I visited a plant hire firm that rents to floor-laying contractors. Their crews still pull slabs by hand, as ride-on machines do not get onto upper decks or between columns. They want a two-wheel walk-behind laser screed with a 2.5 m head, which one operator takes backward through the fresh concrete. They expect 200 a year.

What it has to do:
- Level and smooth slabs 50 to 200 mm thick, over reinforcing mesh, at 200 m² an hour.
- Stay within 5 mm of the contractor's own rotating laser, whose plane lies about 1.7 m above the finished floor.
- Work against 1,000 N of drag from the concrete, and survive a 650 N snag at one end of the head.
- Carry its own supply, rated 2 kW at 48 V. There is no socket on the slab during an eight-hour shift.
- Keep within 3.6 m long and 2.9 m wide when ready to work. With the head off, it must pass a 1.15 m opening.
- Weigh no more than 330 kg, for the site hoists, and hang level from a crane.
- Ask no more than 100 N at the grips to carry the head clear of the slab.
- Stand unattended on a level floor with its head raised.
- Stop travelling when the grips are let go, and have an emergency stop to ISO 13850.

It works outdoors and in open halls, in rain and cement slurry, and is hosed down every evening.

Our own works covers sheet metal, tube, welding, machining, coating and electrical assembly. Our regular suppliers do castings, forgings, mouldings, extrusions, gears, springs and circuit boards.

---

**What the slab asks for**

At 200 m² an hour and 2.5 m width, the machine strikes 80 m an hour. At 4 m/min that takes 20 minutes, which leaves time for turning and lifting. Two load cases size the structure: 1,000 N of drag at mid-width, and 650 N at one end, which twists the head by 650 × 1.25 = 813 N m.

**Balancing a head 1.6 m ahead of the axle**

The head reaches 1,690 mm ahead of the axle and the console 1,545 mm behind it, 3,235 mm in all. I put the engine and battery behind the axle, with the battery at the very tail. The pieces add up to an estimated 303 kg, with the centre of mass 38 mm ahead of the axle. The smoothing beam then carries 303 × 9.81 × 0.038 / 1.56 = 72 N at rest, or 0.17 kPa on its sole. The full drag, 170 mm up, adds 1,000 × 0.17 / 1.56 = 109 N; how far the beam then sinks is to be worked out.

A battery over the axle would shorten the leads. But its 23 kg would lose a lever of 1.01 m, and the force to lift the head at the grips would grow from 79 to 237 N.

Without ballast the grips would ask for 148 N, and 4 N more for the parking prop. Six 10 mm steel plates, 9 kg with their bolts, hang on the castor's gussets, 1.185 m behind the axle. They take off 9 × 9.81 × 1.185 / 1.44 = 73 N, and come off singly for trimming.

**Levelling apart from smoothing**

One bar could strike and smooth, but its vibration would then reach the laser receivers. I separate the two. A plough blade runs first and follows the laser. The beam floats behind it on four rubber mounts, with a 2 kN, 4,200 rpm vibrator.

The receiver masts stand on the posts that carry the blade, so they read the blade itself. Each end hangs on two parallel links, 100 mm long, since slides would run in slurry. Blade, posts and masts weigh about 31 kg, or 152 N per side, against actuators of 1,200 N. At 30 mm/s a 5 mm correction takes 0.17 s. With opposite full strokes the blade's pins move 3.1 mm apart, so one of them runs in a slot with 8 mm of play.

The blade spans 1,598 mm between its pins. The drag bends it with 1,000 × 1.598 / 4 = 400 N m. A plain 4 mm strip 180 mm high would see over 800 MPa. I use a 6063 extrusion with a closed box behind the face; its section modulus of about 7.3 cm³ brings this to 55 MPa.

**Raising and rolling the head**

With a fixed boom, the operator would press the grips down 277 mm to lift the beam 300 mm, and hold them there. A powered boom avoids that. It swings from -10 to +40 degrees and raises the head pivot by up to 669 mm from its working height, while a top link keeps the head upright. Past +25 degrees the controller holds the plough at its lowest, clear of the boom's nose.

The lift needs about 71 × 9.81 × 1.07 + 18 × 9.81 × 0.55 = 840 N m. The 6 kN electric actuator has a lever of at least 207 mm, which gives 1,240 N m. Its screw is self-locking. A hydraulic cylinder would need a pump and hoses for this one movement.

With the head fully up, the castor alone leaves so little margin that a nudge could tip the head onto someone. A prop therefore slides down beside the boom, 334 mm ahead of the axle: a 30 mm tube in a sleeve on the chassis, locked by an M8 knob. The operator sets it before the head goes up. Once the tail rests on the castor, the prop's foot hangs 24 mm above the floor, so a nudge rocks the machine by about 4 degrees and no further. A man of 100 kg hanging 1.2 m ahead of the axle, on the prop's side, would load the prop with 100 × 9.81 × 1.2 / 0.334 = 3.5 kN, or the knob's stud with 107 MPa in shear. At mid-width he would tip the machine over the line from the prop to the far wheel. He hangs 0.9 m beyond it, where the machine's weight, taken over the axle, balances only 303 × 9.81 × 0.192 / 0.9 = 634 N. At the head's far end, 1.42 m beyond the line, it balances 402 N. So nobody may lean or hang on the raised head. Stowed, its foot is 270 mm above the ground.

The head rolls 10 degrees each way on a 40 mm pin, centred by two rubber bumpers. The end snag bends the pin with 813 N m / 6.28 cm³ = 129 MPa. Turned from S355, it keeps a factor of over 2.5 against yielding in its plain section; the fillet at its collar and the flange's weld are still to be calculated.

**Pushing and steering through wet concrete**

One motor with a differential could not steer on two wheels, so each wheel has its own. A 2.4 N m servo through 180:1 at an assumed 70 per cent gives 302 N m, just over the reducer's rated 300. On a tyre radius of 346 mm, 300 N m is 867 N, or 1,734 N for both, against 1,000 N of drag. At 3,000 rpm the machine travels at 36 m/min. A motor in the hub would have to give 300 N m without the reducer.

The reducer's hollow shaft drives a 35 mm axle, with a 6207 bearing near the wheel. Two shimmed ties join the reducers and take the overhung wheels' moment. The lower tie's feet, the lowest point between the wheels, are 262 mm above the ground, which leaves 62 mm over a 200 mm slab.

**Eight hours without a socket**

The vibrator takes 200 W, the drag about 95 W and the controls perhaps 100 W. A 51.2 V, 50 Ah pack holds 2.56 kWh, so alone it lasts six and a half hours at best, without any travel between strips. I add a 2 kW petrol generator that charges it at up to 36 A and 55 V. The pack covers peaks and takes back braking current.

**Materials and processes at 200 a year**

Moulds and casting dies do not suit this volume. The frame is mostly sawn 30 mm S235 tube with laser-cut plates, MIG welded and coated. The boom's sides and decks, the tower's cheeks and the drive cheeks are S355. The yoke, carriers, plough links and clamps are milled from 6061. Blade and beam each use 500 m of profile a year, so they get their own extrusion dies. The hood is 1 mm DC01, bent and welded.

Motors, reducers, actuators, generator, pack, receivers, tyres, castor and switchgear are bought.

**Leads and water**

The control box is welded aluminium without vents; two fans stir the air inside, and the heat must leave through the walls, for which a sum is still missing. A foam seal is squeezed to a fixed height by stand-offs. Leads to head, boom, hood and tilt sensor unplug at eight keyed sockets in its front wall. Head leads follow the top link, with a bow of slack over each rod end. Coiled leads rise to the receivers.

**Assembly and service**

The chassis is welded first. Generator, pack, control box, wheel drives, console, castor and ballast follow, then boom and yoke. The head is built aside with beam and plough, and slides onto the yoke by its roll pin. Top link, masts, prop, hood and wheels come last. To take the head off, first set the castor down and lower the head onto blocks under both beam and plough until the tail rests on the castor, or the tail drops as the head comes away. Then undo the pin's end bolt and the top link, take off the hood and unplug the leads. The tank is filled through a lid in the hood.

**Check against the brief**

- Slab 50 to 200 mm: met for reach, with the boom at -2.7 to +5.4 degrees. Rolling over the mesh: to be tested.
- 200 m² an hour: to be tested.
- Within 5 mm of the laser: to be tested. The receivers read to ±3 mm, and their windows span 1.59 to 1.84 m above the floor. The beam runs above its first bending mode, estimated at 50 Hz, so it shakes unevenly along its length. Before release it needs a stiffer section or a slower vibrator.
- 1,000 N drag: to be tested, as the tyres' rolling resistance in concrete is unknown.
- 650 N snag: to be tested. One wheel would need 1,199 N to hold the line, so its tyre slips and the machine slews.
- 2 kW at 48 V: met by generator and pack together; the generator's regulator passes 36 × 55 = 1,980 W at most, and the pack covers peaks. Eight hours: to be tested, with refuelling; the exhaust rules out closed rooms.
- Size: met, 3,235 by 2,630 mm against 3,600 by 2,900, and 1,016 mm over the tyres with the head off against 1,150.
- Mass: the pieces add up to about 303 kg, with prop and ballast; to be weighed with the panels and a full tank, for which 27 kg are left.
- Crane: three lifting points are provided; level hanging is to be tested.
- 100 N at the grips: met by the estimate at a standstill with the boom at its working angle, at 148 + 4 - 73 = 79 N. At +25 degrees it is about 5 N. Travelling backward it isn't shown: the wheels' torque presses the head down, and each 100 N of rolling resistance adds 100 × 0.346 / 1.44 = 24 N. That resistance must be measured, to settle how high the head is carried. As 21 N is little on an estimate, the ballast must be trimmed at the grips, with the panels on and the tank empty. The beam keeps about 72 N on the slab at rest, less with a full tank, and from about +26 degrees the tail outweighs the head.
- Standing with the head up: to be tested. With boom fully up and castor down, the estimated margin on the castor alone would be only 2.2 degrees of slope without the ballast, and is about 4.6 with it, so on ramps the head stays down. The masts then reach about 2.73 m. Beyond that margin the prop carries the machine: the nearest tipping line, from the prop to the far wheel, lies 192 mm from the middle of the axle, or about 13 degrees at an estimated 0.8 m of height. Some 400 N on the far end of the raised head would still tip it, so people must keep off. That hazard stays open: a second prop, on the left, has to be designed. It would raise the 400 N to about 930 N, less than a man of 100 kg, so people must keep off even then.
- Let-go stop and emergency stop: a hold-to-run grip enables the wheels, and the stop button drops the contactor and closes the brakes; to be tested. For ISO 13850 the stop circuit's performance level, at least c, must also be proved.
- Hosing: missed at the engine bay, elsewhere to be tested. The engine bay is open and must be spared the jet. It needs baffled panels that leave the recoil starter within reach; the engine's cooling must then be tested, and their weight allowed for in the ballast.
- Cost: not costed.

**Open before release**

The model that follows doesn't yet have the engine bay's panels, the second prop, or the stiffer beam or slower vibrator. They hold up its release.

design.py (build123d, millimetres) builds the pieces and their assembly, and ends with product, the parts list, where each made piece names the folder of its shop programs. Its other words: bodies: what moves as one, the first standing still; joins: how the copies of a body hold; joints: a tree, each at 0 in the pose drawn; stops: copies that meet at the end of a range; loops: pins that close a linkage; couples: gears, screws, belts and cables; rolls: how it runs on the floor; cables: drawn only; order: each copy with the way it comes from, and how far; show: about six seconds of the product at work; stands: false if it is held, hung or bolted down; along: threaded on before the wire is fixed; bends: pressed aside as the other moves; yearly: how many are made in a year; spec: the ratings, loads, sizes and flows of such a product; drives: what moves each axis; tools: tool points with their payload. Part 1 of 6:

FILE: design.py
"""X runs along the axle, the head lies at -y and the handles at +y. Pairs such as ARM_ROOT are (y, z).
The tyres stand on the sub-base, and the beam floats on the fresh slab above it."""

import math
from functools import cache

from build123d import *


SIDES = {"right": -1, "left": 1}  # as the operator sees them
X, Y, Z = Vector(1, 0, 0), Vector(0, 1, 0), Vector(0, 0, 1)
UP = (Align.CENTER, Align.CENTER, Align.MIN)
DOWN = (Align.CENTER, Align.CENTER, Align.MAX)
CUT = Mode.SUBTRACT
CLEAR = {3: 3.4, 4: 4.5, 5: 5.5, 6: 6.6, 8: 9, 10: 11, 12: 13.5, 16: 16.5}  # clearance holes
LEAD_IN = 0.5
PLAY = 0.04  # running fits, taken off the pin
WELD_GAP = 0.2

# Frame
TUBE, TUBE_WALL = 30, 2
FRAME_X = 322  # outer faces
RAIL_X, SPAN = FRAME_X - TUBE / 2, 2 * (FRAME_X - TUBE)
NOSE_Y, MID_Y, TAIL_Y = -312, 600, 1130
CRADLE_Z, RAIL_Z, FRAME_TOP = 320, 530, 936  # undersides of cradle and main rails
DECK_Z = RAIL_Z + TUBE
FRONT_BEAM_W, FRONT_BEAM_WALL = 60, 3
BEARER, BEARER_T, BEARER_HOLE_X = 40, 3, 200
CHEEK_T, SKIRT_T, SKIRT_Z, REAR_WALL_T, REAR_WALL_Z = 3, 3, 335, 1.5, 640
CHEEK_CORNERS = [(NOSE_Y, RAIL_Z), (NOSE_Y, SKIRT_Z, 10), (-130, 265, 60), (140, 265, 60), (380, 480, 120), (MID_Y, 480), (MID_Y, RAIL_Z)]
TIES = [(-112, 292), (112, 292)]  # either side of the axle
AXLE_TIE_RISE, TIE_FOOT = 66, (84, 36, 84)  # over and under the axle; its foot's width, and its edges from the axle
TIE_SHIM_T = 1.5  # at each foot; picked from 0.5 to 2.5 to suit the welded frame
ISOLATOR_SWITCH = (258, 790)  # (x, z) on the rear wall

# Wheels and their drives
TYRE_R, TYRE_W, KNOB_ROWS, WHEEL_X = 346, 86, 34, 465
AXLE = (0, TYRE_R)
RIM_SEAT_R, RIM_W, RIM_WELL_R, RIM_T = 266.5, 47, 252, 2  # 21 x 1.85 motorcycle rim
DISC_T, SPOKES, SPOKE_W, WINDOW_R = 4, 6, 48, (92, 224)
VALVE_ANGLE, VALVE_HOLE, VALVE_D, VALVE_PITCH, VALVE_L, VALVE_NOTCH = 180 / SPOKES, 8.3, 7.7, 0.8, 36, 30  # TR4 tube valve, in a window of the disc
AXLE_D, KEY_W, KEY_H, KEY_L, KEY_SUNK, KEY_TOP = 35, 10, 8, 50, 5, 20.8  # key to DIN 6885
BEARING_D, BEARING_W, BEARING_X = 72, 17, 375  # 6207
BEARING_BORE, AXLE_SEAT_D, BEARING_FLOAT = BEARING_D + 0.02, AXLE_D + 0.014, 0.8  # H7 and m5; the outer ring slides, as the reducer alone locates the axle
SEAL_D, SEAL_W, SEAL_X = 50, 8, 397
HOUSING_D, HOUSING_FLANGE, HOUSING_FLANGE_T, HOUSING_END, HOUSING_LIP = 90, 138, 12, 406, 65
PILOT_D, PILOT_L, REDUCER_CIRCLE, REDUCER_SCREWS = 95, 3, 115, 6  # side face of a size 075 worm reducer
HOUSING_COLLAR, HOUSING_COLLAR_L = 100, CHEEK_T - 0.3  # passes the cheek with room, and centres on the reducer's spigot
REDUCER_W, WORM_OFFSET, MOTOR_Y, MOTOR_SQUARE, MOTOR_CIRCLE, MOTOR_L = 120, 75, 195, 80, 90, 185  # 80 mm servo flange
REDUCER_X, RATIO = FRAME_X - CHEEK_T - REDUCER_W / 2, 180
HOLLOW_SHAFT = (REDUCER_X - REDUCER_W / 2 - 3, REDUCER_X + REDUCER_W / 2 + 3)  # its two faces
AXLE_IN = HOLLOW_SHAFT[0] + 1
HUB_X, HUB_D, HUB_FLANGE, HUB_FLANGE_T, HUB_PILOT, HUB_END, WHEEL_CIRCLE = 408, 62, 128, 12, 60, 470, 98
HUB_FACE = WHEEL_X - DISC_T / 2
KEY_X = (REDUCER_X, (HUB_X + HUB_END) / 2)
END_WASHER_D, END_WASHER_T = 50, 5

# Hood
HOOD_T, HOOD_R, HOOD_BEVEL, RIVET_HEAD = 1, 4, 20, 1.5
HOOD_X = FRAME_X + RIVET_HEAD  # inner faces
HOOD_TOP, HOOD_BROW, HOOD_CREASE, HOOD_CHIN, HOOD_HEM = 960, -145, (-385, 762), 548, 520
OPENING_Z, OPENING_R = 680, 95
SLOT_W, SLOT_RISE = 116, 135  # round the boom post, and up the slope
RAIL_SCREW_PITCH, MID_SCREW_Z, REAR_SCREW_Z = 870, (860,), (730, 900)  # clear of the tyres
REST_Y, REST_SIZE, REST_T = (-270, 540), (22, 40, 25), 1.5  # the unscrewed hood stands on the main rails
LID_Y, LID_D, LID_T, LID_HOLE, LID_SCREW_R, RING_W, RING_T = 865, 358, 1.5, 300, 165, 20, 3
RING_R = LID_D / 2 + 1 + RING_W / 2
FERRULE_H = 6  # the lid's two thumb screws stay in it, and it is lifted by them
HANDLE_Y, HANDLE_PITCH, LAMP_RISE = 1083, 100, 180
LAMP_SCREWS = [(-16, 0), (16, 0)]  # two, so that the lamp cannot turn
LAMP_WAY = (0, LAMP_RISE + 45)  # its lead's hole, on the slope
SLOPE = math.degrees(math.atan2(HOOD_TOP - HOOD_CREASE[1], HOOD_BROW - HOOD_CREASE[0]))
CLINCH_HOLE, BIG_CLINCH_HOLE, RIVET_HOLE = 6.4, 8.7, 9  # M5 and M6 self-clinching nuts, M6 rivet nut
STAND_OFF_D = {3: 4.2, 4: 7.1, 5: 7.1}  # self-clinching stand-offs
SEAL_STOP = 4  # length of the stand-offs that take the screws of a sealed cover, and limit its seal's squeeze

# Console and castor
CONSOLE_X, CONSOLE_CHEEK_T, CONSOLE_Y = 186, 3, (TAIL_Y + REAR_WALL_T, 1545)  # inner faces; front and rear
PANEL_Z, PANEL_T, TRAY_Z, TRAY_T, RETURN = 1010, 2, 925, 1.5, 26
LEDGE_Z, PANEL_SEAL, PANEL_SEAL_INSET, DRAIN_D = PANEL_Z - PANEL_T - SEAL_STOP, (8, 4), 11.5, 6  # underside of the ledges; foam tape
EYE, EYE_D = (1162, 1064), 26
BAR, BAR_D, BAR_WALL, BAR_L, GRIP_L = (1440, 968), 25, 2, 710, 125
CONSOLE_MID, PANEL_INSET = sum(CONSOLE_Y) / 2, 17
PANEL_SCREWS = [(i * (CONSOLE_X - PANEL_INSET), y) for i in (-1, 0, 1) for y in (CONSOLE_Y[0] + PANEL_INSET, CONSOLE_MID, CONSOLE_Y[1] - PANEL_INSET) if i or y != CONSOLE_MID]
STOP_BUTTON, KEY_SWITCH, SPEED_KNOB, PANEL_HOLE = (-115, 1300), (-120, 1225), (0, 1300), 22.5  # IEC 60947 22 mm holes
PILOT_LAMPS = [(60, 1225), (120, 1225)]
ROCKERS, ROCKER_HOLE = [(x, 1385) for x in range(-100, 101, 40)], (22, 37)  # boom and the two plough ends, which spring back; auto, vibrator, lamp
STICK_X, STICK_W = 199, 30  # travel and steering lie under the right thumb
GRIP_WAY, STRIP_Y, STRIP_PITCH = (1414, 968), 1262, 180  # the grips' cable holes, and the terminal strip
CONSOLE_WAYS = {"console": (-140, 1175), "ignition": (-95, 1175), "stop": (-155, 1220)}  # glands in the tray's floor
SOCKET_Y, SOCKET_W, SOCKET_WALL, SOCKET_TOP, GUSSET_T, GUSSET_TOP = 1205, 50, 4, 550, 5, 520
LEG_W, LEG_WALL, LEG_SUNK, CASTOR_PLATE, CASTOR_HOLES = 40, 3, 76, (110, 140, 6), (80, 105)
LEG_COLLAR, LEG_COLLAR_T, LEG_PIN_INSET, LEG_HOLE = 54, 5, 41, 6  # with the collar on either end of the socket, the knob's point finds a hole
LEG_NECK = 8  # only the welds lie between collar and plate, so that on its castor the body leans back and keeps the raised head up
LEG_Z = (SOCKET_TOP - LEG_SUNK, SOCKET_TOP + LEG_COLLAR_T + LEG_NECK)
LEG_PIN_Z = (CRADLE_Z + LEG_PIN_INSET, SOCKET_TOP - LEG_PIN_INSET)  # in use and stowed
BALLAST_Y, BALLAST_Z, BALLAST_T, BALLAST_PLATES = (1135, 1235), (325, 515), 10, 3  # plates on each gusset; they come off singly, to trim the force at the grips
BALLAST_BOLTS = [(1155, 370), (1155, 470)]
PROP_X, PROP_SLEEVE_W, PROP_SLEEVE_Z, PROP_PIN_Z = -270, 40, (395, 525), 440  # beside the boom, and above the way of its root pin
PROP_L, PROP_WALL, PROP_FOOT_Z, PROP_KNOB_HOLE = 475, 3, (5, 270), 18  # foot in use and stowed; the knob's boss passes the sleeve and presses on the leg
PROP_FACE = NOSE_Y - SKIRT_T - SOCKET_WALL - TUBE  # the leg's front

# Generator, pack and control box
GENERATOR_Y, TANK_Y, FILLER_Y, BOX_BOLT_Y = (690, 1060), (660, 900), 800, (60, 480)
MOUNT_D, MOUNT_H, MOUNT_STUD = 40, 30, 23
GENERATOR_Z, GENERATOR_FOOT, CRANK = CRADLE_Z + TUBE + MOUNT_H, 5, (815, 505)
EXHAUST, EXHAUST_D, TAIL_PIPE_X = (980, 505), 24, 190  # the silencer's outlet, low in the open cradle
PACK_SIZE, PACK_FOOT, PACK_HOLES = (440, 160, 200), 3, (476, 120)  # the pack lies at the very tail, where it balances the head
PACK_Z, PACK_TRAY_Y, PACK_TRAY_T, PACK_TRAY_H, BULKHEAD = 725, (924, 1098), 2, 30, (464, 205)  # its tray shields it from engine and tank
PACK_Y, PACK_TRAY_X = sum(PACK_TRAY_Y) / 2, SPAN / 2 - RIVET_HEAD
PACK_TRAY_SCREWS = [PACK_Y + k * 56 for k in (-1, 1)]
BOX_X, BOX_Y, BOX_H, BOX_T = 240, (20, 540), 210, 2
BOX_FLOOR, BOX_TOP = DECK_Z + BOX_T, DECK_Z + BOX_H
BOX_MID, BOX_RIM, BOX_SEAL, COVER_PITCH, COVER_LIP = sum(BOX_Y) / 2, 28, (10, 3), (172, 186), 14
COVER_SCREWS = [(i * COVER_PITCH[0] / 2, BOX_MID + j * COVER_PITCH[1] / 2) for i in (-3, -1, 1, 3) for j in (-3, -1, 1, 3) if 3 in (abs(i), abs(j))]
DIN_Y, DIN_L, DIN_SCREW_X = (295, 420), 380, 180  # EN 60715 rail, 35 x 7.5
MODULES = {  # rail, x, width, height
    "Stop relay": (0, -150, 23, 90), "Controller": (0, -60, 150, 85), "Control fuses": (0, 56, 72, 55), "Power fuses": (0, 125, 54, 55), "Lift driver": (1, -140, 45, 80),
    "Vibrator driver": (1, -79, 66, 90), "Converter": (1, 3, 86, 95), "Contactor": (1, 79, 54, 80), "Converter fuse": (1, 119, 18, 70), "Breaker": (1, 150, 36, 75)}
AMPLIFIER_X, AMPLIFIER_Y, AMPLIFIER_SIZE, AMPLIFIER_PITCH = 150, 155, (46, 120, 105), 140
BOARD_Y, BOARD_SIZE, BOARD_HOLES, BOARD_LIFT = 155, (140, 110, 2), (130, 100), 8
BOARD_TERMINALS = {"supply": (0, 47), "right ram": (-33, 47), "left ram": (33, 47), "right receiver": (-38, -47), "controller": (0, -47), "left receiver": (38, -47)}
FAN_X, FAN_Z, FAN_PITCH, FAN_LIFT = 120, 625, 71.5, 20  # they stir the air inside; the heat leaves through the aluminium walls
GLAND_Z, GLAND_D, MOTOR_GLAND_D, CONNECTOR_D, GROMMET_HOLE = 725, 20, 25, 16, 8  # M20 and M25 x 1.5 in the rear wall, M16 x 1 in the front one
SOCKETS = dict(zip(("lamp", "right receiver", "right ram", "lift", "vibrator", "left ram", "left receiver", "sensor"), range(-175, 176, 50)))  # keyed 1 to 8 in this order, so each takes its own plug only
REAR_GLANDS, MOTOR_GLAND_X = {"stop": -200, "console": -160, "right encoder": -120, "left encoder": 120, "minus": 160, "plus": 200}, 70
SENSOR_X, SENSOR_Z, SENSOR_PITCH, SENSOR_BRACKET_T = 180, 600, 64, 3

# Boom
ARM_ROOT, ARM_CRANK, ARM_TIP, ARM_CROSS = (-350, 372), (-1095, 522), (-1420, 452), (-925, 484)
ARM_ROOT_X, ARM_TIP_X, ARM_DEPTH, ARM_T, ARM_DECK_T, ARM_DECK_Y, ARM_FLANGE = 200, 68, 54, 2.5, 2, (-410, -1345), 33
ARM_WEBS = 26  # each leg is a closed box against twisting: from its outer to its inner side
ROOT_X = ARM_ROOT_X - ARM_WEBS / 2
ARM_TAPER = math.atan2(ARM_ROOT_X - ARM_TIP_X, ARM_ROOT[0] - ARM_TIP[0])
ARM_CROSS_D, ARM_CROSS_WALL = 32, 4
PIN_D, BUSH_D, BUSH_FLANGE, BOSS_D, BOSS_L, LUG_T = 20, 23, 1.5, 36, 62, 8
FORK_GAP = BOSS_L + 2 * BUSH_FLANGE + 1
SHORT_GRIP, LONG_GRIP, PITCH_GRIP, TIP_BOSS_L = FORK_GAP + 2 * LUG_T, 100, 150, 38
LINK_ROOT, LINK_TIP = (-390, 735), (-1467, 790)  # top link
LIFT_TIP = (-875, 522)
LIFT_ROOT = (-282, 608)  # low enough for the actuator to pass under the top link's eye with the boom fully up
POST_EYE = (-348, 810)  # with the console's two eyes, a crane lifts the machine level
POST_GAP, POST_T, LUG_GAP, TOWER_T, EYE_PIN_D, BALL_W = 56, 6, 33, 4, 16, 21
NECK_GAP = 37  # the top link's jam nut swings between the tower's cheeks with the boom fully up and the head on a roll stop
LIFT_L, LIFT_BODY, LIFT_D, LIFT_ROD = math.dist(LIFT_ROOT, LIFT_TIP), 400, 52, 25
TOP_LINK_L, TOP_TUBE_L, TOP_TUBE_D, TOP_TUBE_WALL, INSERT_COLLAR, INSERT_L = math.dist(LINK_ROOT, LINK_TIP), 970, 25, 2.5, 12, 32
LIFT_RANGE = (-10, 40)  # lowered, the head floats on the slab; fully up, the tail outweighs it and the machine stands on its castor
LIFT_CLOSED, LIFT_STROKE, LIFT_ROD_L = 432, 205, 310  # pin to pin; the actuator's end switches are the ends of that range

# Roll pivot
ROLL_Z, ROLL_D, ROLL_BUSH_D, ROLL_FILLET, ROLL_RANGE = 537, 40, 44, 2, 10
YOKE_Y, YOKE_W, YOKE_WING, YOKE_WING_Z, YOKE_SHOULDER, YOKE_BOSS_R = (-1445, -1375), 70, 84, (509, 525), 46, 32
CROSS_PLATE_Y, CROSS_PLATE_T, CROSS_PLATE_Z = -1464, 8, (474, 600)  # rear face
ROLL_FLANGE, ROLL_FLANGE_T, ROLL_BOLTS, ROLL_COLLAR = 96, 12, 70, 4.5
BUMPER_X, BUMPER_Y, BUMPER_D, BUMPER_H, BUMPER_STUD = 68, -1432, 25, 30, 18
BUMPER_Z = YOKE_WING_Z[1] + BUMPER_H - 0.5  # its seat; both bumpers press on the yoke's wings, and keep the lifted head level

# Head frame
FRONT_TUBE, REAR_TUBE, CROSS_D, CROSS_WALL = (-1664, 248), (-1410, 260), 32, 2.5
HEAD_SOLE, TOE_Y = 224, -1690
TOWER_X, TOWER_KNEE, TOWER_NECK, TOWER_TOP = 160, 410, 738, 823
NECK_X = NECK_GAP / 2 + TOWER_T
NECK_PLATE_Y, NECK_PLATE_Z = -1490, (670, 730)
TOWER_LEAN = math.atan2(TOWER_X - NECK_X, TOWER_NECK - TOWER_KNEE)
TOWER_CORNERS = [(TOE_Y, HEAD_SOLE, 18), (-1382, HEAD_SOLE, 20), (-1398, TOWER_KNEE), (-1432, TOWER_NECK), (-1434, TOWER_TOP, 31), (-1500, TOWER_TOP, 31), (-1502, TOWER_NECK), (-1544, TOWER_KNEE), (-1548, 284, 45), (TOE_Y, 270, 18)]
SIDE_X, SIDE_GAP, SIDE_T, FORK_T, FOOT_T = 698, 32, 3, 4, 4
SIDE_W, FORK_W = SIDE_GAP + 2 * SIDE_T, SIDE_GAP + 2 * FORK_T  # over a side frame, and over a carrier's fork
SIDE_WEB, SIDE_WEB_T = ((-1501, 330), (-1467, 520)), 2  # closes the front of each side frame
SIDE_CORNERS = [(TOE_Y, HEAD_SOLE, 18), (-1465, HEAD_SOLE, 10), (-1440, 190, 15), (-1385, 190, 20), (-1385, 590, 25), (-1295, 590, 14), (-1295, 620, 14), (-1452, 626, 35), (-1512, 292, 60), (TOE_Y, 270, 18)]
BIN_X, BIN_Y, BIN_Z, BIN_T = (95, 378), (-1505, -1245), (596, 682), 1.5  # the open box
SHELF_Y, SHELF_T, SHELF_END, SHELF_LEG, SHELF_SCREW_RISE, SHELF_SCREW_PITCH = (-1510, -1426), 6, 376, 75, 50, 44
BIN_SCREWS = [(x, y) for x in (112, 358) for y in (-1490, -1440)]

# Plough lift and masts
PIVOT_D, PIVOT_BUSH_D, PIVOT_Z, PLOUGH_LINK_L, PLOUGH_LINK_W = 12, 14, (210, 310), 100, 28
PLOUGH_LINK_T = SIDE_GAP - 2.5
CARRIER_Y, CARRIER_W, CARRIER_Z, CARRIER_BRIDGE = REAR_TUBE[0] + PLOUGH_LINK_L, 40, (194, 363), 32
RAM_Z, RAM_PIN_D, STROKE = (350, 605), 8, 100  # the actuator's pins at mid-stroke
KINGPIN_X, SWIVEL_Z = 748, sum(PIVOT_Z) / 2  # lets the blade skew when the strokes differ
POST_X, POST_SIZE, POST_WALL, POST_Z, POST_FOOT_T = 799, (50, 70), 2.5, (178, 452), 6
MAST_X, MAST_Y, MAST_TOP, COLLAR_Z = 851, -1332, 2050, 1020
INNER_MAST_D, MAST_WALL, OUTER_MAST_D, OUTER_MAST_WALL, INNER_MAST_L, SPIGOT_SEAT, SPIGOT_L = 34, 2.5, 40, 2.5, 1100, 10, 30
INNER_BORE, OUTER_BORE = INNER_MAST_D + 0.2, OUTER_MAST_D + 0.2  # drawn tube slides in an open clamp
CLAMP_H, CLAMP_W, CLAMP_EAR, CLAMP_SCREW, CLAMP_BOLTS, SLIT = 22, 54, 45, 31, 34, 2
COLLAR_D, COLLAR_H, COLLAR_EAR, COLLAR_EAR_W, COLLAR_SCREW, COLLAR_WEB = 54, 52, 42, 28, 32, 6
RECEIVER_Z, RECEIVER_OFFSET, RECEIVER_H = 1620, 66, 350

# Plough and beam
WIDTH, SLAB = 2500, 100
PLOUGH_Y, PLOUGH_Z, PLOUGH_T, RIB_L, RIB_Z = -1240, (112, 292), 4, 46, (170, 238)  # the face that meets the concrete
CELL_D, CELL_WALL = 32, 3  # the blade is a closed box between its ribs
PLOUGH_PIN_Z, PLOUGH_FLOAT, PIVOT_PLATE, PIVOT_PLATE_T, PIVOT_PLATE_SCREWS, SPACER_HOLE = 204, 8, (94, 52), 15, 72, 14  # behind the box, clear of the concrete
PLOUGH_BOSS_L = LONG_GRIP - PIVOT_PLATE_T - 2 * BUSH_FLANGE
WING_T, WING_LAP, WING_REACH, WING_H, WING_BOLT_X, WING_BOLT_PITCH = 4, 110, 65, 164, (1165, 1210), 136
WING_Z = sum(PLOUGH_Z) / 2
BEAM_Y, BEAM_NOSE, BEAM_BOX, BEAM_H, BEAM_WALL, BEAM_RIB = (-1650, -1487), 32, 50, 80, 2.2, 4  # outer faces of the two ribs
BEAM_MID, RIB_BOLT_Z, CAP_T = sum(BEAM_Y) / 2, SLAB + 65, 3
SADDLE_T, SADDLE_W, SADDLE_PITCH, VIBRATOR_SADDLE_W, VIBRATOR_SADDLE_PITCH, MOUNT_PITCH = 5, 120, 88, 200, 166, 92
SADDLE_TOP = HEAD_SOLE - FOOT_T - MOUNT_H
SADDLE_SHIM = (32, 22, 1)  # at each bolt; picked from 0.3 to 2 to suit extrusion and bends
TAB_X, TAB_L, TAB_T, TAB_BOLTS = 1210, 150, 2, 44
VIBRATOR_Z, VIBRATOR_D, VIBRATOR_BODY, VIBRATOR_COVER, VIBRATOR_FEET, VIBRATOR_FOOT = 285, 98, 112, 56, (84, 122), 12


def outline(corners):
    """A sketch through corners (u, v) or (u, v, radius)."""
    with BuildSketch() as shape:
        Polygon(*[corner[:2] for corner in corners], align=None)
        for u, v, *radius in corners:
            if radius:
                fillet(shape.vertices().sort_by_distance((u, v, 0))[0], radius[0])
    return shape.sketch


def beside(line, distance):
    """The corners of a line moved to its left by distance."""
    ways = [(Vector(*b) - Vector(*a)).normalized() for a, b in zip(line, line[1:])]
    moved = []
    for point, before, after in zip(line, ways[:1] + ways, ways + ways[-1:]):
        shift = Z.cross(before + after) * (distance / (1 + before.dot(after)))
        moved.append((point[0] + shift.X, point[1] + shift.Y))
    return moved


def bent(line, thickness, radius):
    """The section of a bent sheet that lies to the left of line, with that inner radius."""
    left = [(b[0] - a[0]) * (c[1] - b[1]) > (b[1] - a[1]) * (c[0] - b[0]) for a, b, c in zip(line, line[1:], line[2:])]
    other = beside(line, thickness)
    near = [line[0], *[(*p, radius + thickness * turn) for p, turn in zip(line[1:], left)], line[-1]]
    far = [other[0], *[(*p, radius + thickness * (not turn)) for p, turn in zip(other[1:], left)], other[-1]]
    return outline(near + far[::-1])


def side_view(origin):
    """The (y, z) plane of a piece whose own origin lies at that place in the machine."""
    return Plane((0, -origin[0], -origin[1]), Y, X)


def at(x, y, z, way=Z, across=None):
    """A place whose z axis points along way."""
    return Plane((x, y, z), across or (Y if abs(way.X) > 0.9 else X), way).location


def aim(start, end, x=0):
    """A place at start whose z axis points to end, with its x axis along the axle."""
    return at(x, *start, Vector(0, end[0] - start[0], end[1] - start[1]).normalized())


def ring(diameter, count, start=0):
    """Points on a bolt circle."""
    return [(diameter / 2 * math.cos(a), diameter / 2 * math.sin(a)) for a in (math.radians(start + 360 * k / count) for k in range(count))]


def grid(across, along):
    """Four points about the origin."""
    return [(i * across / 2, j * along / 2) for i in (-1, 1) for j in (-1, 1)]


def tangent(point, radius, side):
    """Where a line from that point touches a circle about the origin, on its left (1) or right (-1)."""
    angle = math.atan2(point[1], point[0]) + side * math.acos(radius / math.hypot(*point))
    return radius * math.cos(angle), radius * math.sin(angle)


def turned(profile):
    """A body of revolution about z through (radius, z) corners."""
    with BuildPart() as body:
        with BuildSketch(Plane.XZ):
            add(outline(profile))
        revolve(axis=Axis.Z)
    return body.part


def sleeve(outer, bore, length):
    """A turned sleeve from z = 0, with a lead-in at all four edges."""
    with BuildPart() as body:
        Cylinder(outer / 2, length, align=UP)
        Cylinder(bore / 2, length, align=UP, mode=CUT)
        chamfer(body.edges().filter_by(GeomType.CIRCLE), LEAD_IN)
    return body.part


def round_tube(outer, wall, length):
    """A sawn tube about the origin, along z."""
    with BuildPart() as tube:
        Cylinder(outer / 2, length)
        Cylinder(outer / 2 - wall, length, mode=CUT)
    return tube.part


def box_tube(length, size=(TUBE, TUBE), wall=TUBE_WALL, holes=()):
    """A sawn hollow section from z = 0, with holes for rivet nuts in its +x wall at the heights given."""
    with BuildPart() as tube:
        with BuildSketch():
            RectangleRounded(*size, wall + 1)
            RectangleRounded(size[0] - 2 * wall, size[1] - 2 * wall, 1, mode=CUT)
        extrude(amount=length)
        for z in holes:
            with Locations(at(0, 0, z, X)):
                Cylinder(RIVET_HOLE / 2, size[0], align=UP, mode=CUT)
    return tube.part


def side_plate(corners, thickness, origin, holes=()):
    """A flat plate in the side view, about x = 0; holes are ((y, z), diameter)."""
    with BuildPart() as plate:
        with BuildSketch(side_view(origin)):
            add(outline(corners))
            for centre, diameter in holes:
                with Locations(centre):
                    Circle(diameter / 2, mode=CUT)
        extrude(amount=thickness / 2, both=True)
    return plate.part


# Frame

MAIN_RAIL_L = MID_Y - NOSE_Y
RAIL_SCREWS = [(MAIN_RAIL_L + k * RAIL_SCREW_PITCH) / 2 for k in (-1, 1)]


def make_rear_post():
    return box_tube(FRAME_TOP - CRADLE_Z, holes=[z - CRADLE_Z for z in REAR_SCREW_Z])


def make_mid_post():
    return box_tube(FRAME_TOP - CRADLE_Z, holes=[z - CRADLE_Z for z in MID_SCREW_Z])


def make_cradle_rail():
    return box_tube(TAIL_Y - MID_Y - 2 * TUBE)


def make_pack_rail():
    return box_tube(TAIL_Y - MID_Y - 2 * TUBE, holes=[y - MID_Y - TUBE for y in PACK_TRAY_SCREWS])


def make_main_rail():
    return box_tube(MAIN_RAIL_L, holes=RAIL_SCREWS)


def make_cross_member():
    return box_tube(SPAN)


def make_cheek_tie():
    return box_tube(2 * (FRAME_X - CHEEK_T))


def make_front_beam():
    return box_tube(SPAN, (FRONT_BEAM_W, TUBE), FRONT_BEAM_WALL)


def make_root_beam():
    """Takes the thrust of the arm's legs and of the post's foot."""
    return box_tube(2 * (FRAME_X - CHEEK_T), (FRONT_BEAM_W, TUBE), FRONT_BEAM_WALL)


AXLE_TIE_L = 2 * (REDUCER_X - REDUCER_W / 2 - LUG_T - TIE_SHIM_T)
TIE_HOLES = ring(REDUCER_CIRCLE, REDUCER_SCREWS)[1:3]


def make_axle_tie():
    """Two of these join the reducers, and carry the moment of the overhung wheels."""
    return box_tube(AXLE_TIE_L)


def tie_plate(thickness):
    width, near, far = TIE_FOOT
    with BuildPart() as foot:
        with BuildSketch():
            add(outline([(-width / 2, near, 3), (width / 2, near, 3), (width / 2, far, 20), (-width / 2, far, 20)]))
            Circle(PILOT_D / 2 + 1, mode=CUT)
            with Locations(*TIE_HOLES):
                Circle(CLEAR[8] / 2, mode=CUT)
        extrude(amount=thickness)
    return foot.part


def make_tie_foot():
    return tie_plate(LUG_T)


def make_tie_shim():
    return tie_plate(TIE_SHIM_T)


def make_bearer():
    with BuildPart() as bearer:
        with BuildSketch(Plane.YZ):
            Rectangle(BEARER, BEARER, align=(Align.MIN, Align.MIN))
            with Locations((BEARER_T, BEARER_T)):
                Rectangle(BEARER, BEARER, align=(Align.MIN, Align.MIN), mode=CUT)
        extrude(amount=SPAN / 2, both=True)
        with Locations((-BEARER_HOLE_X, BEARER / 2 + 2, 0), (BEARER_HOLE_X, BEARER / 2 + 2, 0)):
            Hole(CLEAR[8] / 2)
    return bearer.part


def make_drive_cheek():
    screws = [((AXLE[0] + y, AXLE[1] + z), CLEAR[8]) for y, z in ring(REDUCER_CIRCLE, REDUCER_SCREWS)]
    return side_plate(CHEEK_CORNERS, CHEEK_T, AXLE, [(AXLE, HOUSING_COLLAR + 0.8), *screws])


def make_skirt():
    with BuildPart() as skirt:
        with BuildSketch():
            RectangleRounded(2 * FRAME_X, DECK_Z - SKIRT_Z, 4, align=(Align.CENTER, Align.MIN))
            with Locations((PROP_X, PROP_PIN_Z - SKIRT_Z)):
                Circle(CLEAR[8] / 2, mode=CUT)
        extrude(amount=SKIRT_T)
    return skirt.part


def make_rear_wall():
    half = [(FRAME_X, 0, 3), (FRAME_X, FRAME_TOP - REAR_WALL_Z, 3), (FRAME_X - HOOD_BEVEL, FRAME_TOP + HOOD_BEVEL - REAR_WALL_Z, 3)]
    with BuildPart() as wall:
        with BuildSketch():
            add(outline(half + [(-u, v, r) for u, v, r in half[::-1]]))
            with Locations((ISOLATOR_SWITCH[0], ISOLATOR_SWITCH[1] - REAR_WALL_Z)):
                Circle(24, mode=CUT)
                with Locations((0, -40), (0, 40)):
                    Circle(CLEAR[5] / 2, mode=CUT)
            with Locations((0, 120)):
                with GridLocations(0, 24, 1, 7):
                    SlotOverall(300, 10, mode=CUT)  # lets the engine's heat out
        extrude(amount=REAR_WALL_T)
    return wall.part


def make_post_plate():
    face, back = NOSE_Y - SKIRT_T, NOSE_Y + FRONT_BEAM_W
    corners = [(face, SKIRT_Z + 10), (face, DECK_Z), (back, DECK_Z), (back - 15, 690, 40), (POST_EYE[0] + 26, POST_EYE[1] + 30, 26), (POST_EYE[0] - 30, POST_EYE[1] + 30, 26), (-421, 755, 26), (-408, 560, 100), (face - 40, SKIRT_Z + 10, 15)]
    return side_plate(corners, POST_T, LIFT_ROOT, [(LIFT_ROOT, EYE_PIN_D), (LINK_ROOT, CLEAR[16]), (POST_EYE, EYE_D)])


def make_root_lug():
    face, (y, z) = NOSE_Y - SKIRT_T, ARM_ROOT
    return side_plate([(face, z - 32), (face, z + 45), (y - 24, z + 22, 20), (y - 24, z - 24, 20)], LUG_T, ARM_ROOT, [(ARM_ROOT, PIN_D)])


# Console and castor


def make_console_cheek():
    front, rear = CONSOLE_Y
    corners = [(front, REAR_WALL_Z), (front + 100, REAR_WALL_Z, 10), (front + 100, 885, 30), (rear, TRAY_Z - 4, 5), (rear, PANEL_Z, 5), (EYE[0] + 32, PANEL_Z, 10), (EYE[0] + 27, EYE[1] + 27, 26), (front + 2, EYE[1] + 27, 26), (front, FRAME_TOP + HOOD_BEVEL)]
    return side_plate(corners, CONSOLE_CHEEK_T, BAR, [(BAR, BAR_D + 2 * WELD_GAP), (EYE, EYE_D), (GRIP_WAY, GROMMET_HOLE)])


def trough(front, rear, height):
    """The outer line of a tray with two walls."""
    return [(front, height), (front, 0), (rear, 0), (rear, height)]


def make_console_tray():
    length, height = CONSOLE_Y[1] - CONSOLE_Y[0], LEDGE_Z + TRAY_T - TRAY_Z
    with BuildPart() as tray:
        with BuildSketch(Plane.YZ):
            add(bent([(RETURN, height), *trough(0, length, height), (length - RETURN, height)], TRAY_T, TRAY_T))
        extrude(amount=CONSOLE_X, both=True)
        with Locations(*[(x, y - CONSOLE_Y[0], height) for x, y in PANEL_SCREWS]):
            Cylinder(STAND_OFF_D[5] / 2, TRAY_T, align=DOWN, mode=CUT)
        with BuildSketch():
            with Locations(*[(x, y - CONSOLE_Y[0]) for x, y in CONSOLE_WAYS.values()]):
                Circle(GLAND_D / 2 + 0.25)
            with Locations(*[(k * STRIP_PITCH / 2, STRIP_Y - CONSOLE_Y[0]) for k in (-1, 1)]):
                Circle(CLINCH_HOLE / 2)
            with Locations(*[(x, y + length / 2) for x, y in grid(2 * CONSOLE_X - 20, length - 24)]):
                Circle(DRAIN_D / 2)
        extrude(amount=TRAY_T, mode=CUT)
    return tray.part


def make_console_ledge():
    """Carries the panel's seal along a cheek, from one flange of the tray to the other."""
    with BuildPart() as ledge:
        with BuildSketch():
            Rectangle(RETURN, CONSOLE_Y[1] - CONSOLE_Y[0] - 2 * (RETURN + WELD_GAP), align=(Align.MAX, Align.CENTER))
            with Locations((-PANEL_INSET, 0)):
                Circle(STAND_OFF_D[5] / 2, mode=CUT)
        extrude(amount=TRAY_T)
    return ledge.part


def make_console_panel():
    with BuildPart() as panel:
        with BuildSketch(Plane.XY.shift_origin((0, -CONSOLE_Y[0], 0))):
            with Locations((0, CONSOLE_Y[0])):
                RectangleRounded(2 * CONSOLE_X - 2, CONSOLE_Y[1] - CONSOLE_Y[0], 3, align=(Align.CENTER, Align.MIN))
            with Locations(*PANEL_SCREWS):
                Circle(CLEAR[5] / 2, mode=CUT)
            with Locations(STOP_BUTTON, KEY_SWITCH, SPEED_KNOB, *PILOT_LAMPS):
                Circle(PANEL_HOLE / 2, mode=CUT)
            with Locations(*ROCKERS):
                Rectangle(*ROCKER_HOLE, mode=CUT)
        extrude(amount=PANEL_T)
    return panel.part


def make_handlebar():
    return round_tube(BAR_D, BAR_WALL, BAR_L)


def make_castor_gusset():
    corners = [(TAIL_Y, CRADLE_Z), (SOCKET_Y + 10, CRADLE_Z + 10, 5), (SOCKET_Y + 10, GUSSET_TOP - 10, 5), (TAIL_Y, GUSSET_TOP)]
    return side_plate(corners, GUSSET_T, (TAIL_Y, CRADLE_Z), [(place, CLEAR[8]) for place in BALLAST_BOLTS])


def make_ballast_plate():
    (front, rear), (low, high) = BALLAST_Y, BALLAST_Z
    return side_plate([(front, low, 8), (rear, low, 8), (rear, high, 8), (front, high, 8)], BALLAST_T, (TAIL_Y, CRADLE_Z), [(place, CLEAR[8]) for place in BALLAST_BOLTS])


def make_prop_sleeve():
    with BuildPart() as guide:
        add(box_tube(PROP_SLEEVE_Z[1] - PROP_SLEEVE_Z[0], (PROP_SLEEVE_W, PROP_SLEEVE_W), SOCKET_WALL))
        with Locations(at(0, 0, PROP_PIN_Z - PROP_SLEEVE_Z[0], Y)):
            Cylinder(CLEAR[8] / 2, PROP_SLEEVE_W, mode=CUT)
            Cylinder(PROP_KNOB_HOLE / 2, PROP_SLEEVE_W, align=DOWN, mode=CUT)
    return guide.part


def make_prop_leg():
    """Keeps the parked machine from tipping forward when its head is up."""
    with BuildPart() as leg:
        add(box_tube(PROP_L, wall=PROP_WALL))
        with Locations(*[at(0, 0, PROP_PIN_Z - foot, Y) for foot in PROP_FOOT_Z]):
            Cylinder(CLEAR[8] / 2, TUBE, mode=CUT)
    return leg.part


def make_castor_socket():
    with BuildPart() as socket:
        add(box_tube(SOCKET_TOP - CRADLE_Z, (SOCKET_W, SOCKET_W), SOCKET_WALL))
        with Locations(*[at(0, 0, z - CRADLE_Z, Y) for z in LEG_PIN_Z]):
            Cylinder(CLEAR[8] / 2, SOCKET_W, align=UP, mode=CUT)
    return socket.part


def make_castor_leg():
    with BuildPart() as leg:
        add(box_tube(LEG_Z[1] - LEG_Z[0], (LEG_W, LEG_W), LEG_WALL))
        with Locations(*[at(0, 0, LEG_PIN_Z[1] - LEG_Z[0], way) for way in (X, Y)]):
            Cylinder(LEG_HOLE / 2, LEG_W, mode=CUT)  # it fits any way round
    return leg.part


def make_castor_collar():
    with BuildPart() as collar:
        with BuildSketch():
            RectangleRounded(LEG_COLLAR, LEG_COLLAR, 6)
            RectangleRounded(LEG_W + 2 * WELD_GAP, LEG_W + 2 * WELD_GAP, LEG_WALL, mode=CUT)
        extrude(amount=LEG_COLLAR_T)
    return collar.part


def make_castor_plate():
    with BuildPart() as plate:
        with BuildSketch():
            RectangleRounded(*CASTOR_PLATE[:2], 10)
            with Locations(*grid(*CASTOR_HOLES)):
                Circle(CLEAR[10] / 2, mode=CUT)
        extrude(amount=CASTOR_PLATE[2])
    return plate.part


# Hood

HOOD_ORIGIN = (HOOD_BROW, HOOD_TOP)
HOOD_LINE = [(TAIL_Y, HOOD_TOP), HOOD_ORIGIN, HOOD_CREASE, (HOOD_CREASE[0], HOOD_CHIN)]
HOOD_TURNS = [0, SLOPE, 90 - SLOPE, 0]  # at each corner of that line
HOOD_EDGE = HOOD_X + HOOD_T - HOOD_BEVEL  # where the bevel leaves the top
HOOD_FLAT = HOOD_EDGE - (HOOD_R + HOOD_T) * math.tan(math.pi / 8)
HOOD_SCREWS = [(NOSE_Y + y, RAIL_Z + TUBE / 2) for y in RAIL_SCREWS] + [(MID_Y + TUBE / 2, z) for z in MID_SCREW_Z] + [(TAIL_Y - TUBE / 2, z) for z in REAR_SCREW_Z]
LID_SCREWS, RING_SCREWS = ring(2 * LID_SCREW_R, 2), ring(2 * RING_R, 4, 45)


def hood_bevel(k):
    """The 45 degree flange along the left edge of the hood's k-th panel, mitred where it meets the next."""
    start, end = (Vector(0, y - HOOD_BROW, z - HOOD_TOP) for y, z in HOOD_LINE[k:k + 2])
    way, length, reach = (end - start).normalized(), (end - start).length, HOOD_BEVEL * math.sqrt(2)
    mitres = [math.tan(math.radians(turn) / 2) for turn in HOOD_TURNS[k:k + 2]]
    root, tip = ([mitres[0] * depth, length - mitres[1] * depth] for depth in (HOOD_R + 2 * HOOD_T, HOOD_BEVEL + 2 * HOOD_T))
    across = (X + X.cross(way)).normalized()
    with BuildPart() as flange:
        with BuildSketch(Plane(start, X, way)):
            add(bent([(HOOD_X + HOOD_T, -HOOD_BEVEL), (HOOD_EDGE, 0), (HOOD_FLAT - 5, 0)], HOOD_T, HOOD_R))
        extrude(amount=length)
        with BuildSketch(Plane(start + X * HOOD_EDGE, way, way.cross(across))):
            add(outline([(root[0], -10), (root[1], -10), (root[1], HOOD_R), (tip[1], reach + 1), (tip[0], reach + 1), (root[0], HOOD_R)]))
        extrude(amount=10, both=True, mode=Mode.INTERSECT)
    return flange.part


def make_hood_top():
    slope = Plane((0, HOOD_CREASE[0] - HOOD_BROW, HOOD_CREASE[1] - HOOD_TOP), X, Z.rotate(Axis.X, SLOPE))
    with BuildPart() as hood:
        with BuildSketch(side_view(HOOD_ORIGIN)):
            add(bent(HOOD_LINE, HOOD_T, HOOD_R))
        extrude(amount=HOOD_FLAT - 2 * HOOD_T, both=True)  # leaves a relief where the bends cross
        for k in range(3):
            add(hood_bevel(k))
        mirror(about=Plane.YZ)
        with BuildSketch(slope):
            with Locations((0, SLOT_RISE)):
                RectangleRounded(SLOT_W, 600, SLOT_W / 2 - 4, align=(Align.CENTER, Align.MAX))
            with Locations(*[(x, LAMP_RISE + y) for x, y in LAMP_SCREWS]):
                Circle(CLEAR[6] / 2)
            with Locations(LAMP_WAY):
                Circle(GROMMET_HOLE / 2)
        extrude(amount=-200, mode=CUT)
        with Locations((0, LID_Y - HOOD_BROW, 0)):
            Hole(LID_HOLE / 2, 2 * HOOD_T)
            with Locations(*LID_SCREWS, *RING_SCREWS):
                Hole(CLINCH_HOLE / 2, 2 * HOOD_T)
        with Locations(*[(s * HANDLE_PITCH / 2, HANDLE_Y - HOOD_BROW, 0) for s in (-1, 1)]):
            Hole(CLEAR[6] / 2, 2 * HOOD_T)
    return hood.part


def make_hood_side():
    tail, brow, crease, chin = beside(HOOD_LINE, HOOD_BEVEL + HOOD_T / math.sqrt(2))
    corners = [tail, (*brow, 2), (*crease, 2), chin, (HOOD_CREASE[0] + 110, HOOD_HEM, 60), (MID_Y, HOOD_HEM, 10), (MID_Y, OPENING_Z, OPENING_R), (TAIL_Y, OPENING_Z, 5)]
    return side_plate(corners, HOOD_T, HOOD_ORIGIN, [(place, CLEAR[6]) for place in HOOD_SCREWS])


def make_hood_rest():
    foot, length, leg = REST_SIZE
    with BuildPart() as rest:
        with BuildSketch(Plane.XZ):
            add(bent([(-foot, 0), (0, 0), (0, leg)], REST_T, REST_T))
        extrude(amount=length / 2, both=True)
    return rest.part


def make_lid_ring():
    with BuildPart() as rim:
        with BuildSketch():
            Circle(RING_R + RING_W / 2)
            Circle(RING_R - RING_W / 2, mode=CUT)
            with Locations(*RING_SCREWS):
                Circle(CLEAR[5] / 2, mode=CUT)
        extrude(amount=RING_T)
    return rim.part


def make_lid():
    with BuildPart() as lid:
        with BuildSketch():
            Circle(LID_D / 2)
            with Locations(*LID_SCREWS):
                Circle(CLINCH_HOLE / 2, mode=CUT)
        extrude(amount=LID_T)
    return lid.part


# Pack tray and control box


def make_pack_tray():
    """Four walls folded up from one blank. The front one rises as a bulkhead, with its corners cut away for the leads."""
    a, b, corner = PACK_TRAY_X, PACK_Y - PACK_TRAY_Y[0], 2 * PACK_TRAY_T + 0.5
    with BuildPart() as tray:
        for plane, half, run in ((Plane.XZ, a, b), (Plane.YZ, b, a)):
            with BuildSketch(plane):
                add(bent(trough(-half, half, PACK_TRAY_H), PACK_TRAY_T, PACK_TRAY_T))
            extrude(amount=run - corner, both=True)
        with BuildSketch(Plane.XZ.offset(b)):
            with Locations((0, PACK_TRAY_H / 2)):
                RectangleRounded(BULKHEAD[0], BULKHEAD[1] - PACK_TRAY_H / 2, 10, align=(Align.CENTER, Align.MIN))
        extrude(amount=-PACK_TRAY_T)
        with Locations(*grid(*PACK_HOLES)):
            Cylinder(BIG_CLINCH_HOLE / 2, PACK_TRAY_T, align=UP, mode=CUT)
        with Locations(*[at(0, y - PACK_Y, TUBE / 2, X) for y in PACK_TRAY_SCREWS]):
            Cylinder(CLEAR[6] / 2, 2 * a, mode=CUT)
    return tray.part


BOX_BOLTS = [(x, y) for x in (-BEARER_HOLE_X, BEARER_HOLE_X) for y in BOX_BOLT_Y]
DIN_SCREWS = [(x, y) for y in DIN_Y for x in (-DIN_SCREW_X, DIN_SCREW_X)]
AMPLIFIER_SCREWS = [(s * AMPLIFIER_X, AMPLIFIER_Y + k * AMPLIFIER_PITCH / 2) for s in (-1, 1) for k in (-1, 1)]
BOARD_SCREWS = [(x, BOARD_Y + y) for x, y in grid(*BOARD_HOLES)]
FAN_SCREWS = [(s * FAN_X + k * FAN_PITCH / 2, FAN_Z + k * FAN_PITCH / 2) for s in (-1, 1) for k in (-1, 1)]
SENSOR_BRACKET_SCREWS = [(SENSOR_X + k * 25, SENSOR_Z - 20) for k in (-1, 1)]
BOX_INSIDE = (2 * (BOX_X - BOX_T), BOX_Y[1] - BOX_Y[0] - 2 * BOX_T)


def make_box_base():
    with BuildPart() as base:
        with BuildSketch(Plane.YZ):
            add(bent(trough(*BOX_Y, BOX_H), BOX_T, BOX_T))
        extrude(amount=BOX_X, both=True)
        with BuildSketch():
            with Locations(*BOX_BOLTS):
                Circle(CLEAR[8] / 2)
            with Locations(*DIN_SCREWS, *AMPLIFIER_SCREWS):
                Circle(CLINCH_HOLE / 2)
            with Locations(*BOARD_SCREWS):
                Circle(STAND_OFF_D[3] / 2)
        extrude(amount=BOX_T, mode=CUT)
        with BuildSketch(Plane((0, BOX_Y[0], -DECK_Z), X, -Y)):
            with Locations(*[(x, GLAND_Z) for x in SOCKETS.values()]):
                Circle(CONNECTOR_D / 2 + 0.25)
            with Locations(*SENSOR_BRACKET_SCREWS):
                Circle(CLINCH_HOLE / 2)
        extrude(amount=-BOX_T, mode=CUT)
        with BuildSketch(Plane((0, BOX_Y[1], -DECK_Z), X, -Y)):
            with Locations(*[(x, GLAND_Z) for x in REAR_GLANDS.values()]):
                Circle(GLAND_D / 2 + 0.25)
            with Locations((-MOTOR_GLAND_X, GLAND_Z), (MOTOR_GLAND_X, GLAND_Z)):
                Circle(MOTOR_GLAND_D / 2 + 0.25)
            with Locations(*FAN_SCREWS):
                Circle(STAND_OFF_D[4] / 2)
        extrude(amount=BOX_T, mode=CUT)
    return base.part


def make_box_side():
    half = BOX_INSIDE[1] / 2
    return side_plate([(-half, BOX_H), (-half, BOX_T, BOX_T), (half, BOX_T, BOX_T), (half, BOX_H)], BOX_T, (0, 0))


def make_box_rim():
    """The seal's seat; the cover's screws lie outside the seal."""
    with BuildPart() as rim:
        with BuildSketch():
            RectangleRounded(2 * (BOX_X + BOX_RIM), BOX_Y[1] - BOX_Y[0] + 2 * BOX_RIM, 8)
            Rectangle(*BOX_INSIDE, mode=CUT)
            with Locations(*[(x, y - BOX_MID) for x, y in COVER_SCREWS]):
                Circle(STAND_OFF_D[5] / 2, mode=CUT)
        extrude(amount=BOX_T)
    return rim.part


def make_box_cover():
    side = BOX_X + BOX_RIM + BOX_T
    with BuildPart() as cover:
        with BuildSketch(Plane.XZ):
            add(bent([(-side, -COVER_LIP), (-side, 0), (side, 0), (side, -COVER_LIP)], BOX_T, BOX_T))
        extrude(amount=BOX_Y[1] - BOX_MID + BOX_RIM + BOX_T, both=True)
        with Locations(*[(x, y - BOX_MID, BOX_T) for x, y in COVER_SCREWS]):
            Hole(CLEAR[5] / 2, BOX_T)
    return cover.part


def make_sensor_bracket():
    with BuildPart() as bracket:
        with BuildSketch(Plane.YZ):
            add(bent([(0, -34), (0, 0), (-52, 0)], SENSOR_BRACKET_T, SENSOR_BRACKET_T))
        extrude(amount=42, both=True)
        with Locations(*[(k * SENSOR_PITCH / 2, -30, 0) for k in (-1, 1)]):
            Hole(CLEAR[5] / 2, SENSOR_BRACKET_T)
        with BuildSketch(Plane.XZ):
            with Locations(*[(x - SENSOR_X, z - SENSOR_Z) for x, z in SENSOR_BRACKET_SCREWS]):
                SlotCenterToCenter(3, CLEAR[5], rotation=90)  # to zero the sensor
        extrude(amount=SENSOR_BRACKET_T, mode=CUT)
    return bracket.part


def make_laser_board():
    with BuildPart() as board:
        with BuildSketch():
            Rectangle(*BOARD_SIZE[:2])
            with Locations(*grid(*BOARD_HOLES)):
                Circle(1.6, mode=CUT)
        extrude(amount=BOARD_SIZE[2])
    return board.part


# Axles and wheels; z of these pieces is the distance from the machine's middle, less their first face

BORE_GROOVE = (75, 2.65)  # DIN 472: diameter, width
BEARING_END = BEARING_X + BEARING_W
AXLE_L, AXLE_TAP, SEAT_START = HUB_END - 1 - AXLE_IN, 30, BEARING_X - 4 - AXLE_IN

def make_axle():
    slip, seat, collar = (AXLE_D - 0.03) / 2, AXLE_SEAT_D / 2, SEAL_D / 2
    shoulder, hub = BEARING_END - AXLE_IN, HUB_X - AXLE_IN
    with BuildPart() as axle:
        add(turned([(0, 0), (slip - 1, 0), (slip, 1), (slip, SEAT_START), (seat, SEAT_START + 2), (seat, shoulder), (22, shoulder),
                    (collar, shoulder + 3), (collar, hub - 2), (collar - 1, hub), (slip, hub), (slip, AXLE_L - 1), (slip - 1, AXLE_L), (0, AXLE_L)]))
        with Locations((0, 0, 0), (0, 0, AXLE_L)):
            Cylinder(6, 2 * AXLE_TAP, mode=CUT)  # M12
        with BuildSketch(Plane.YZ.offset(AXLE_D / 2 - KEY_SUNK)):
            with Locations(*[(0, x - AXLE_IN) for x in KEY_X]):
                SlotOverall(KEY_L, KEY_W, rotation=90)
        extrude(amount=KEY_H, mode=CUT)
    return axle.part


def make_axle_housing():
    end, seat, groove = HOUSING_END - FRAME_X, BEARING_X - BEARING_FLOAT - FRAME_X, BEARING_END + BEARING_FLOAT - FRAME_X
    bore, barrel, flange, lip, pilot, collar, nose = BEARING_BORE / 2, HOUSING_D / 2, HOUSING_FLANGE / 2, HOUSING_LIP / 2, (PILOT_D + 0.02) / 2, HOUSING_COLLAR / 2, -HOUSING_COLLAR_L
    with BuildPart() as housing:
        add(turned([(lip, 1), (pilot, 1), (pilot, nose + LEAD_IN), (pilot + LEAD_IN, nose), (collar - LEAD_IN, nose), (collar, nose + LEAD_IN), (collar, 0),
                    (flange, 0), (flange, HOUSING_FLANGE_T - 1), (flange - 1, HOUSING_FLANGE_T), (barrel + 3, HOUSING_FLANGE_T), (barrel, HOUSING_FLANGE_T + 3),
                    (barrel, end - 1), (barrel - 1, end), (bore + 1, end), (bore, end - 1), (bore, groove + BORE_GROOVE[1]), (BORE_GROOVE[0] / 2, groove + BORE_GROOVE[1]), (BORE_GROOVE[0] / 2, groove), (bore, groove), (bore, seat), (lip, seat)]))
        with Locations(*ring(REDUCER_CIRCLE, REDUCER_SCREWS)):
            Hole(CLEAR[8] / 2)
    return housing.part


SHAFT_SPACER = (44, AXLE_D + 0.5, BEARING_X - HOLLOW_SHAFT[1])


def make_shaft_spacer():
    return sleeve(*SHAFT_SPACER)


def make_hub():
    face, end, bore = HUB_FACE - HUB_X, HUB_END - HUB_X, AXLE_D / 2
    back, boss, flange, pilot = face - HUB_FLANGE_T, HUB_D / 2, HUB_FLANGE / 2, HUB_PILOT / 2
    with BuildPart() as hub:
        add(turned([(bore, 1), (bore + 1, 0), (boss - 1, 0), (boss, 1), (boss, back - 3), (boss + 3, back), (flange - 1, back), (flange, back + 1), (flange, face), (pilot, face), (pilot, end - 1), (pilot - 1, end), (bore, end)]))
        Box(KEY_TOP, KEY_W, end, align=(Align.MIN, Align.CENTER, Align.MIN), mode=CUT)
        with Locations(*ring(WHEEL_CIRCLE, SPOKES)):
            Hole(5)  # M10
    return hub.part


def make_end_washer():
    with BuildPart() as washer:
        with BuildSketch():
            Circle(END_WASHER_D / 2)
            Circle(CLEAR[12] / 2, mode=CUT)
        extrude(amount=END_WASHER_T)
    return washer.part


def make_wheel_disc():
    half = math.pi / SPOKES
    inner, outer = WINDOW_R[0], WINDOW_R[1]
    width = lambda u: u * math.tan(half) - SPOKE_W / 2 / math.cos(half)
    window = outline([(inner, -width(inner), 24), (outer - 22, -width(outer - 22), 30), (outer + 4, 0, 150), (outer - 22, width(outer - 22), 30), (inner, width(inner), 24)])
    with BuildPart() as disc:
        with BuildSketch():
            Circle(RIM_WELL_R - RIM_T - WELD_GAP)
            Circle(HUB_PILOT / 2 + 0.2, mode=CUT)
            with Locations(*ring(WHEEL_CIRCLE, SPOKES)):
                Circle(CLEAR[10] / 2, mode=CUT)
            with PolarLocations(0, SPOKES, 180 / SPOKES):
                add(window, mode=CUT)
            with PolarLocations(RIM_WELL_R, 1, VALVE_ANGLE):
                Rectangle(2 * VALVE_L, VALVE_NOTCH, mode=CUT)
        extrude(amount=DISC_T)
    return disc.part


# Boom

ARM_LINE = [ARM_ROOT, ARM_CRANK, ARM_TIP]
ARM_SLOPE = math.atan2(ARM_CRANK[1] - ARM_ROOT[1], ARM_ROOT[0] - ARM_CRANK[0])
BELLY_DROP = (ARM_DEPTH + ARM_DECK_T + 2 * WELD_GAP) / math.cos(ARM_SLOPE)  # a second deck closes the legs from below


def arm_half_width(y):
    """To the middle of the arm's outer side."""
    return ARM_ROOT_X - (ARM_ROOT[0] - y) * math.tan(ARM_TAPER)


def make_arm_side():
    slant = lambda points: [((y - ARM_ROOT[0]) / math.cos(ARM_TAPER), z - ARM_ROOT[1]) for y, z in points]
    root, crank, tip = slant(ARM_LINE)
    top, bottom = beside([root, crank, tip], -ARM_DEPTH / 2), beside([root, crank, tip], ARM_DEPTH / 2)
    with BuildPart() as side:
        with BuildSketch(Plane.YZ):
            add(outline([top[0], (*top[1], 5), top[2], bottom[2], (*bottom[1], 5 + ARM_DECK_T), bottom[0]]))
            with Locations(root, tip):
                Circle(ARM_DEPTH / 2)
                Circle(BOSS_D / 2 + 2 * WELD_GAP, mode=CUT)
        extrude(amount=ARM_T / 2, both=True)
    return side.part
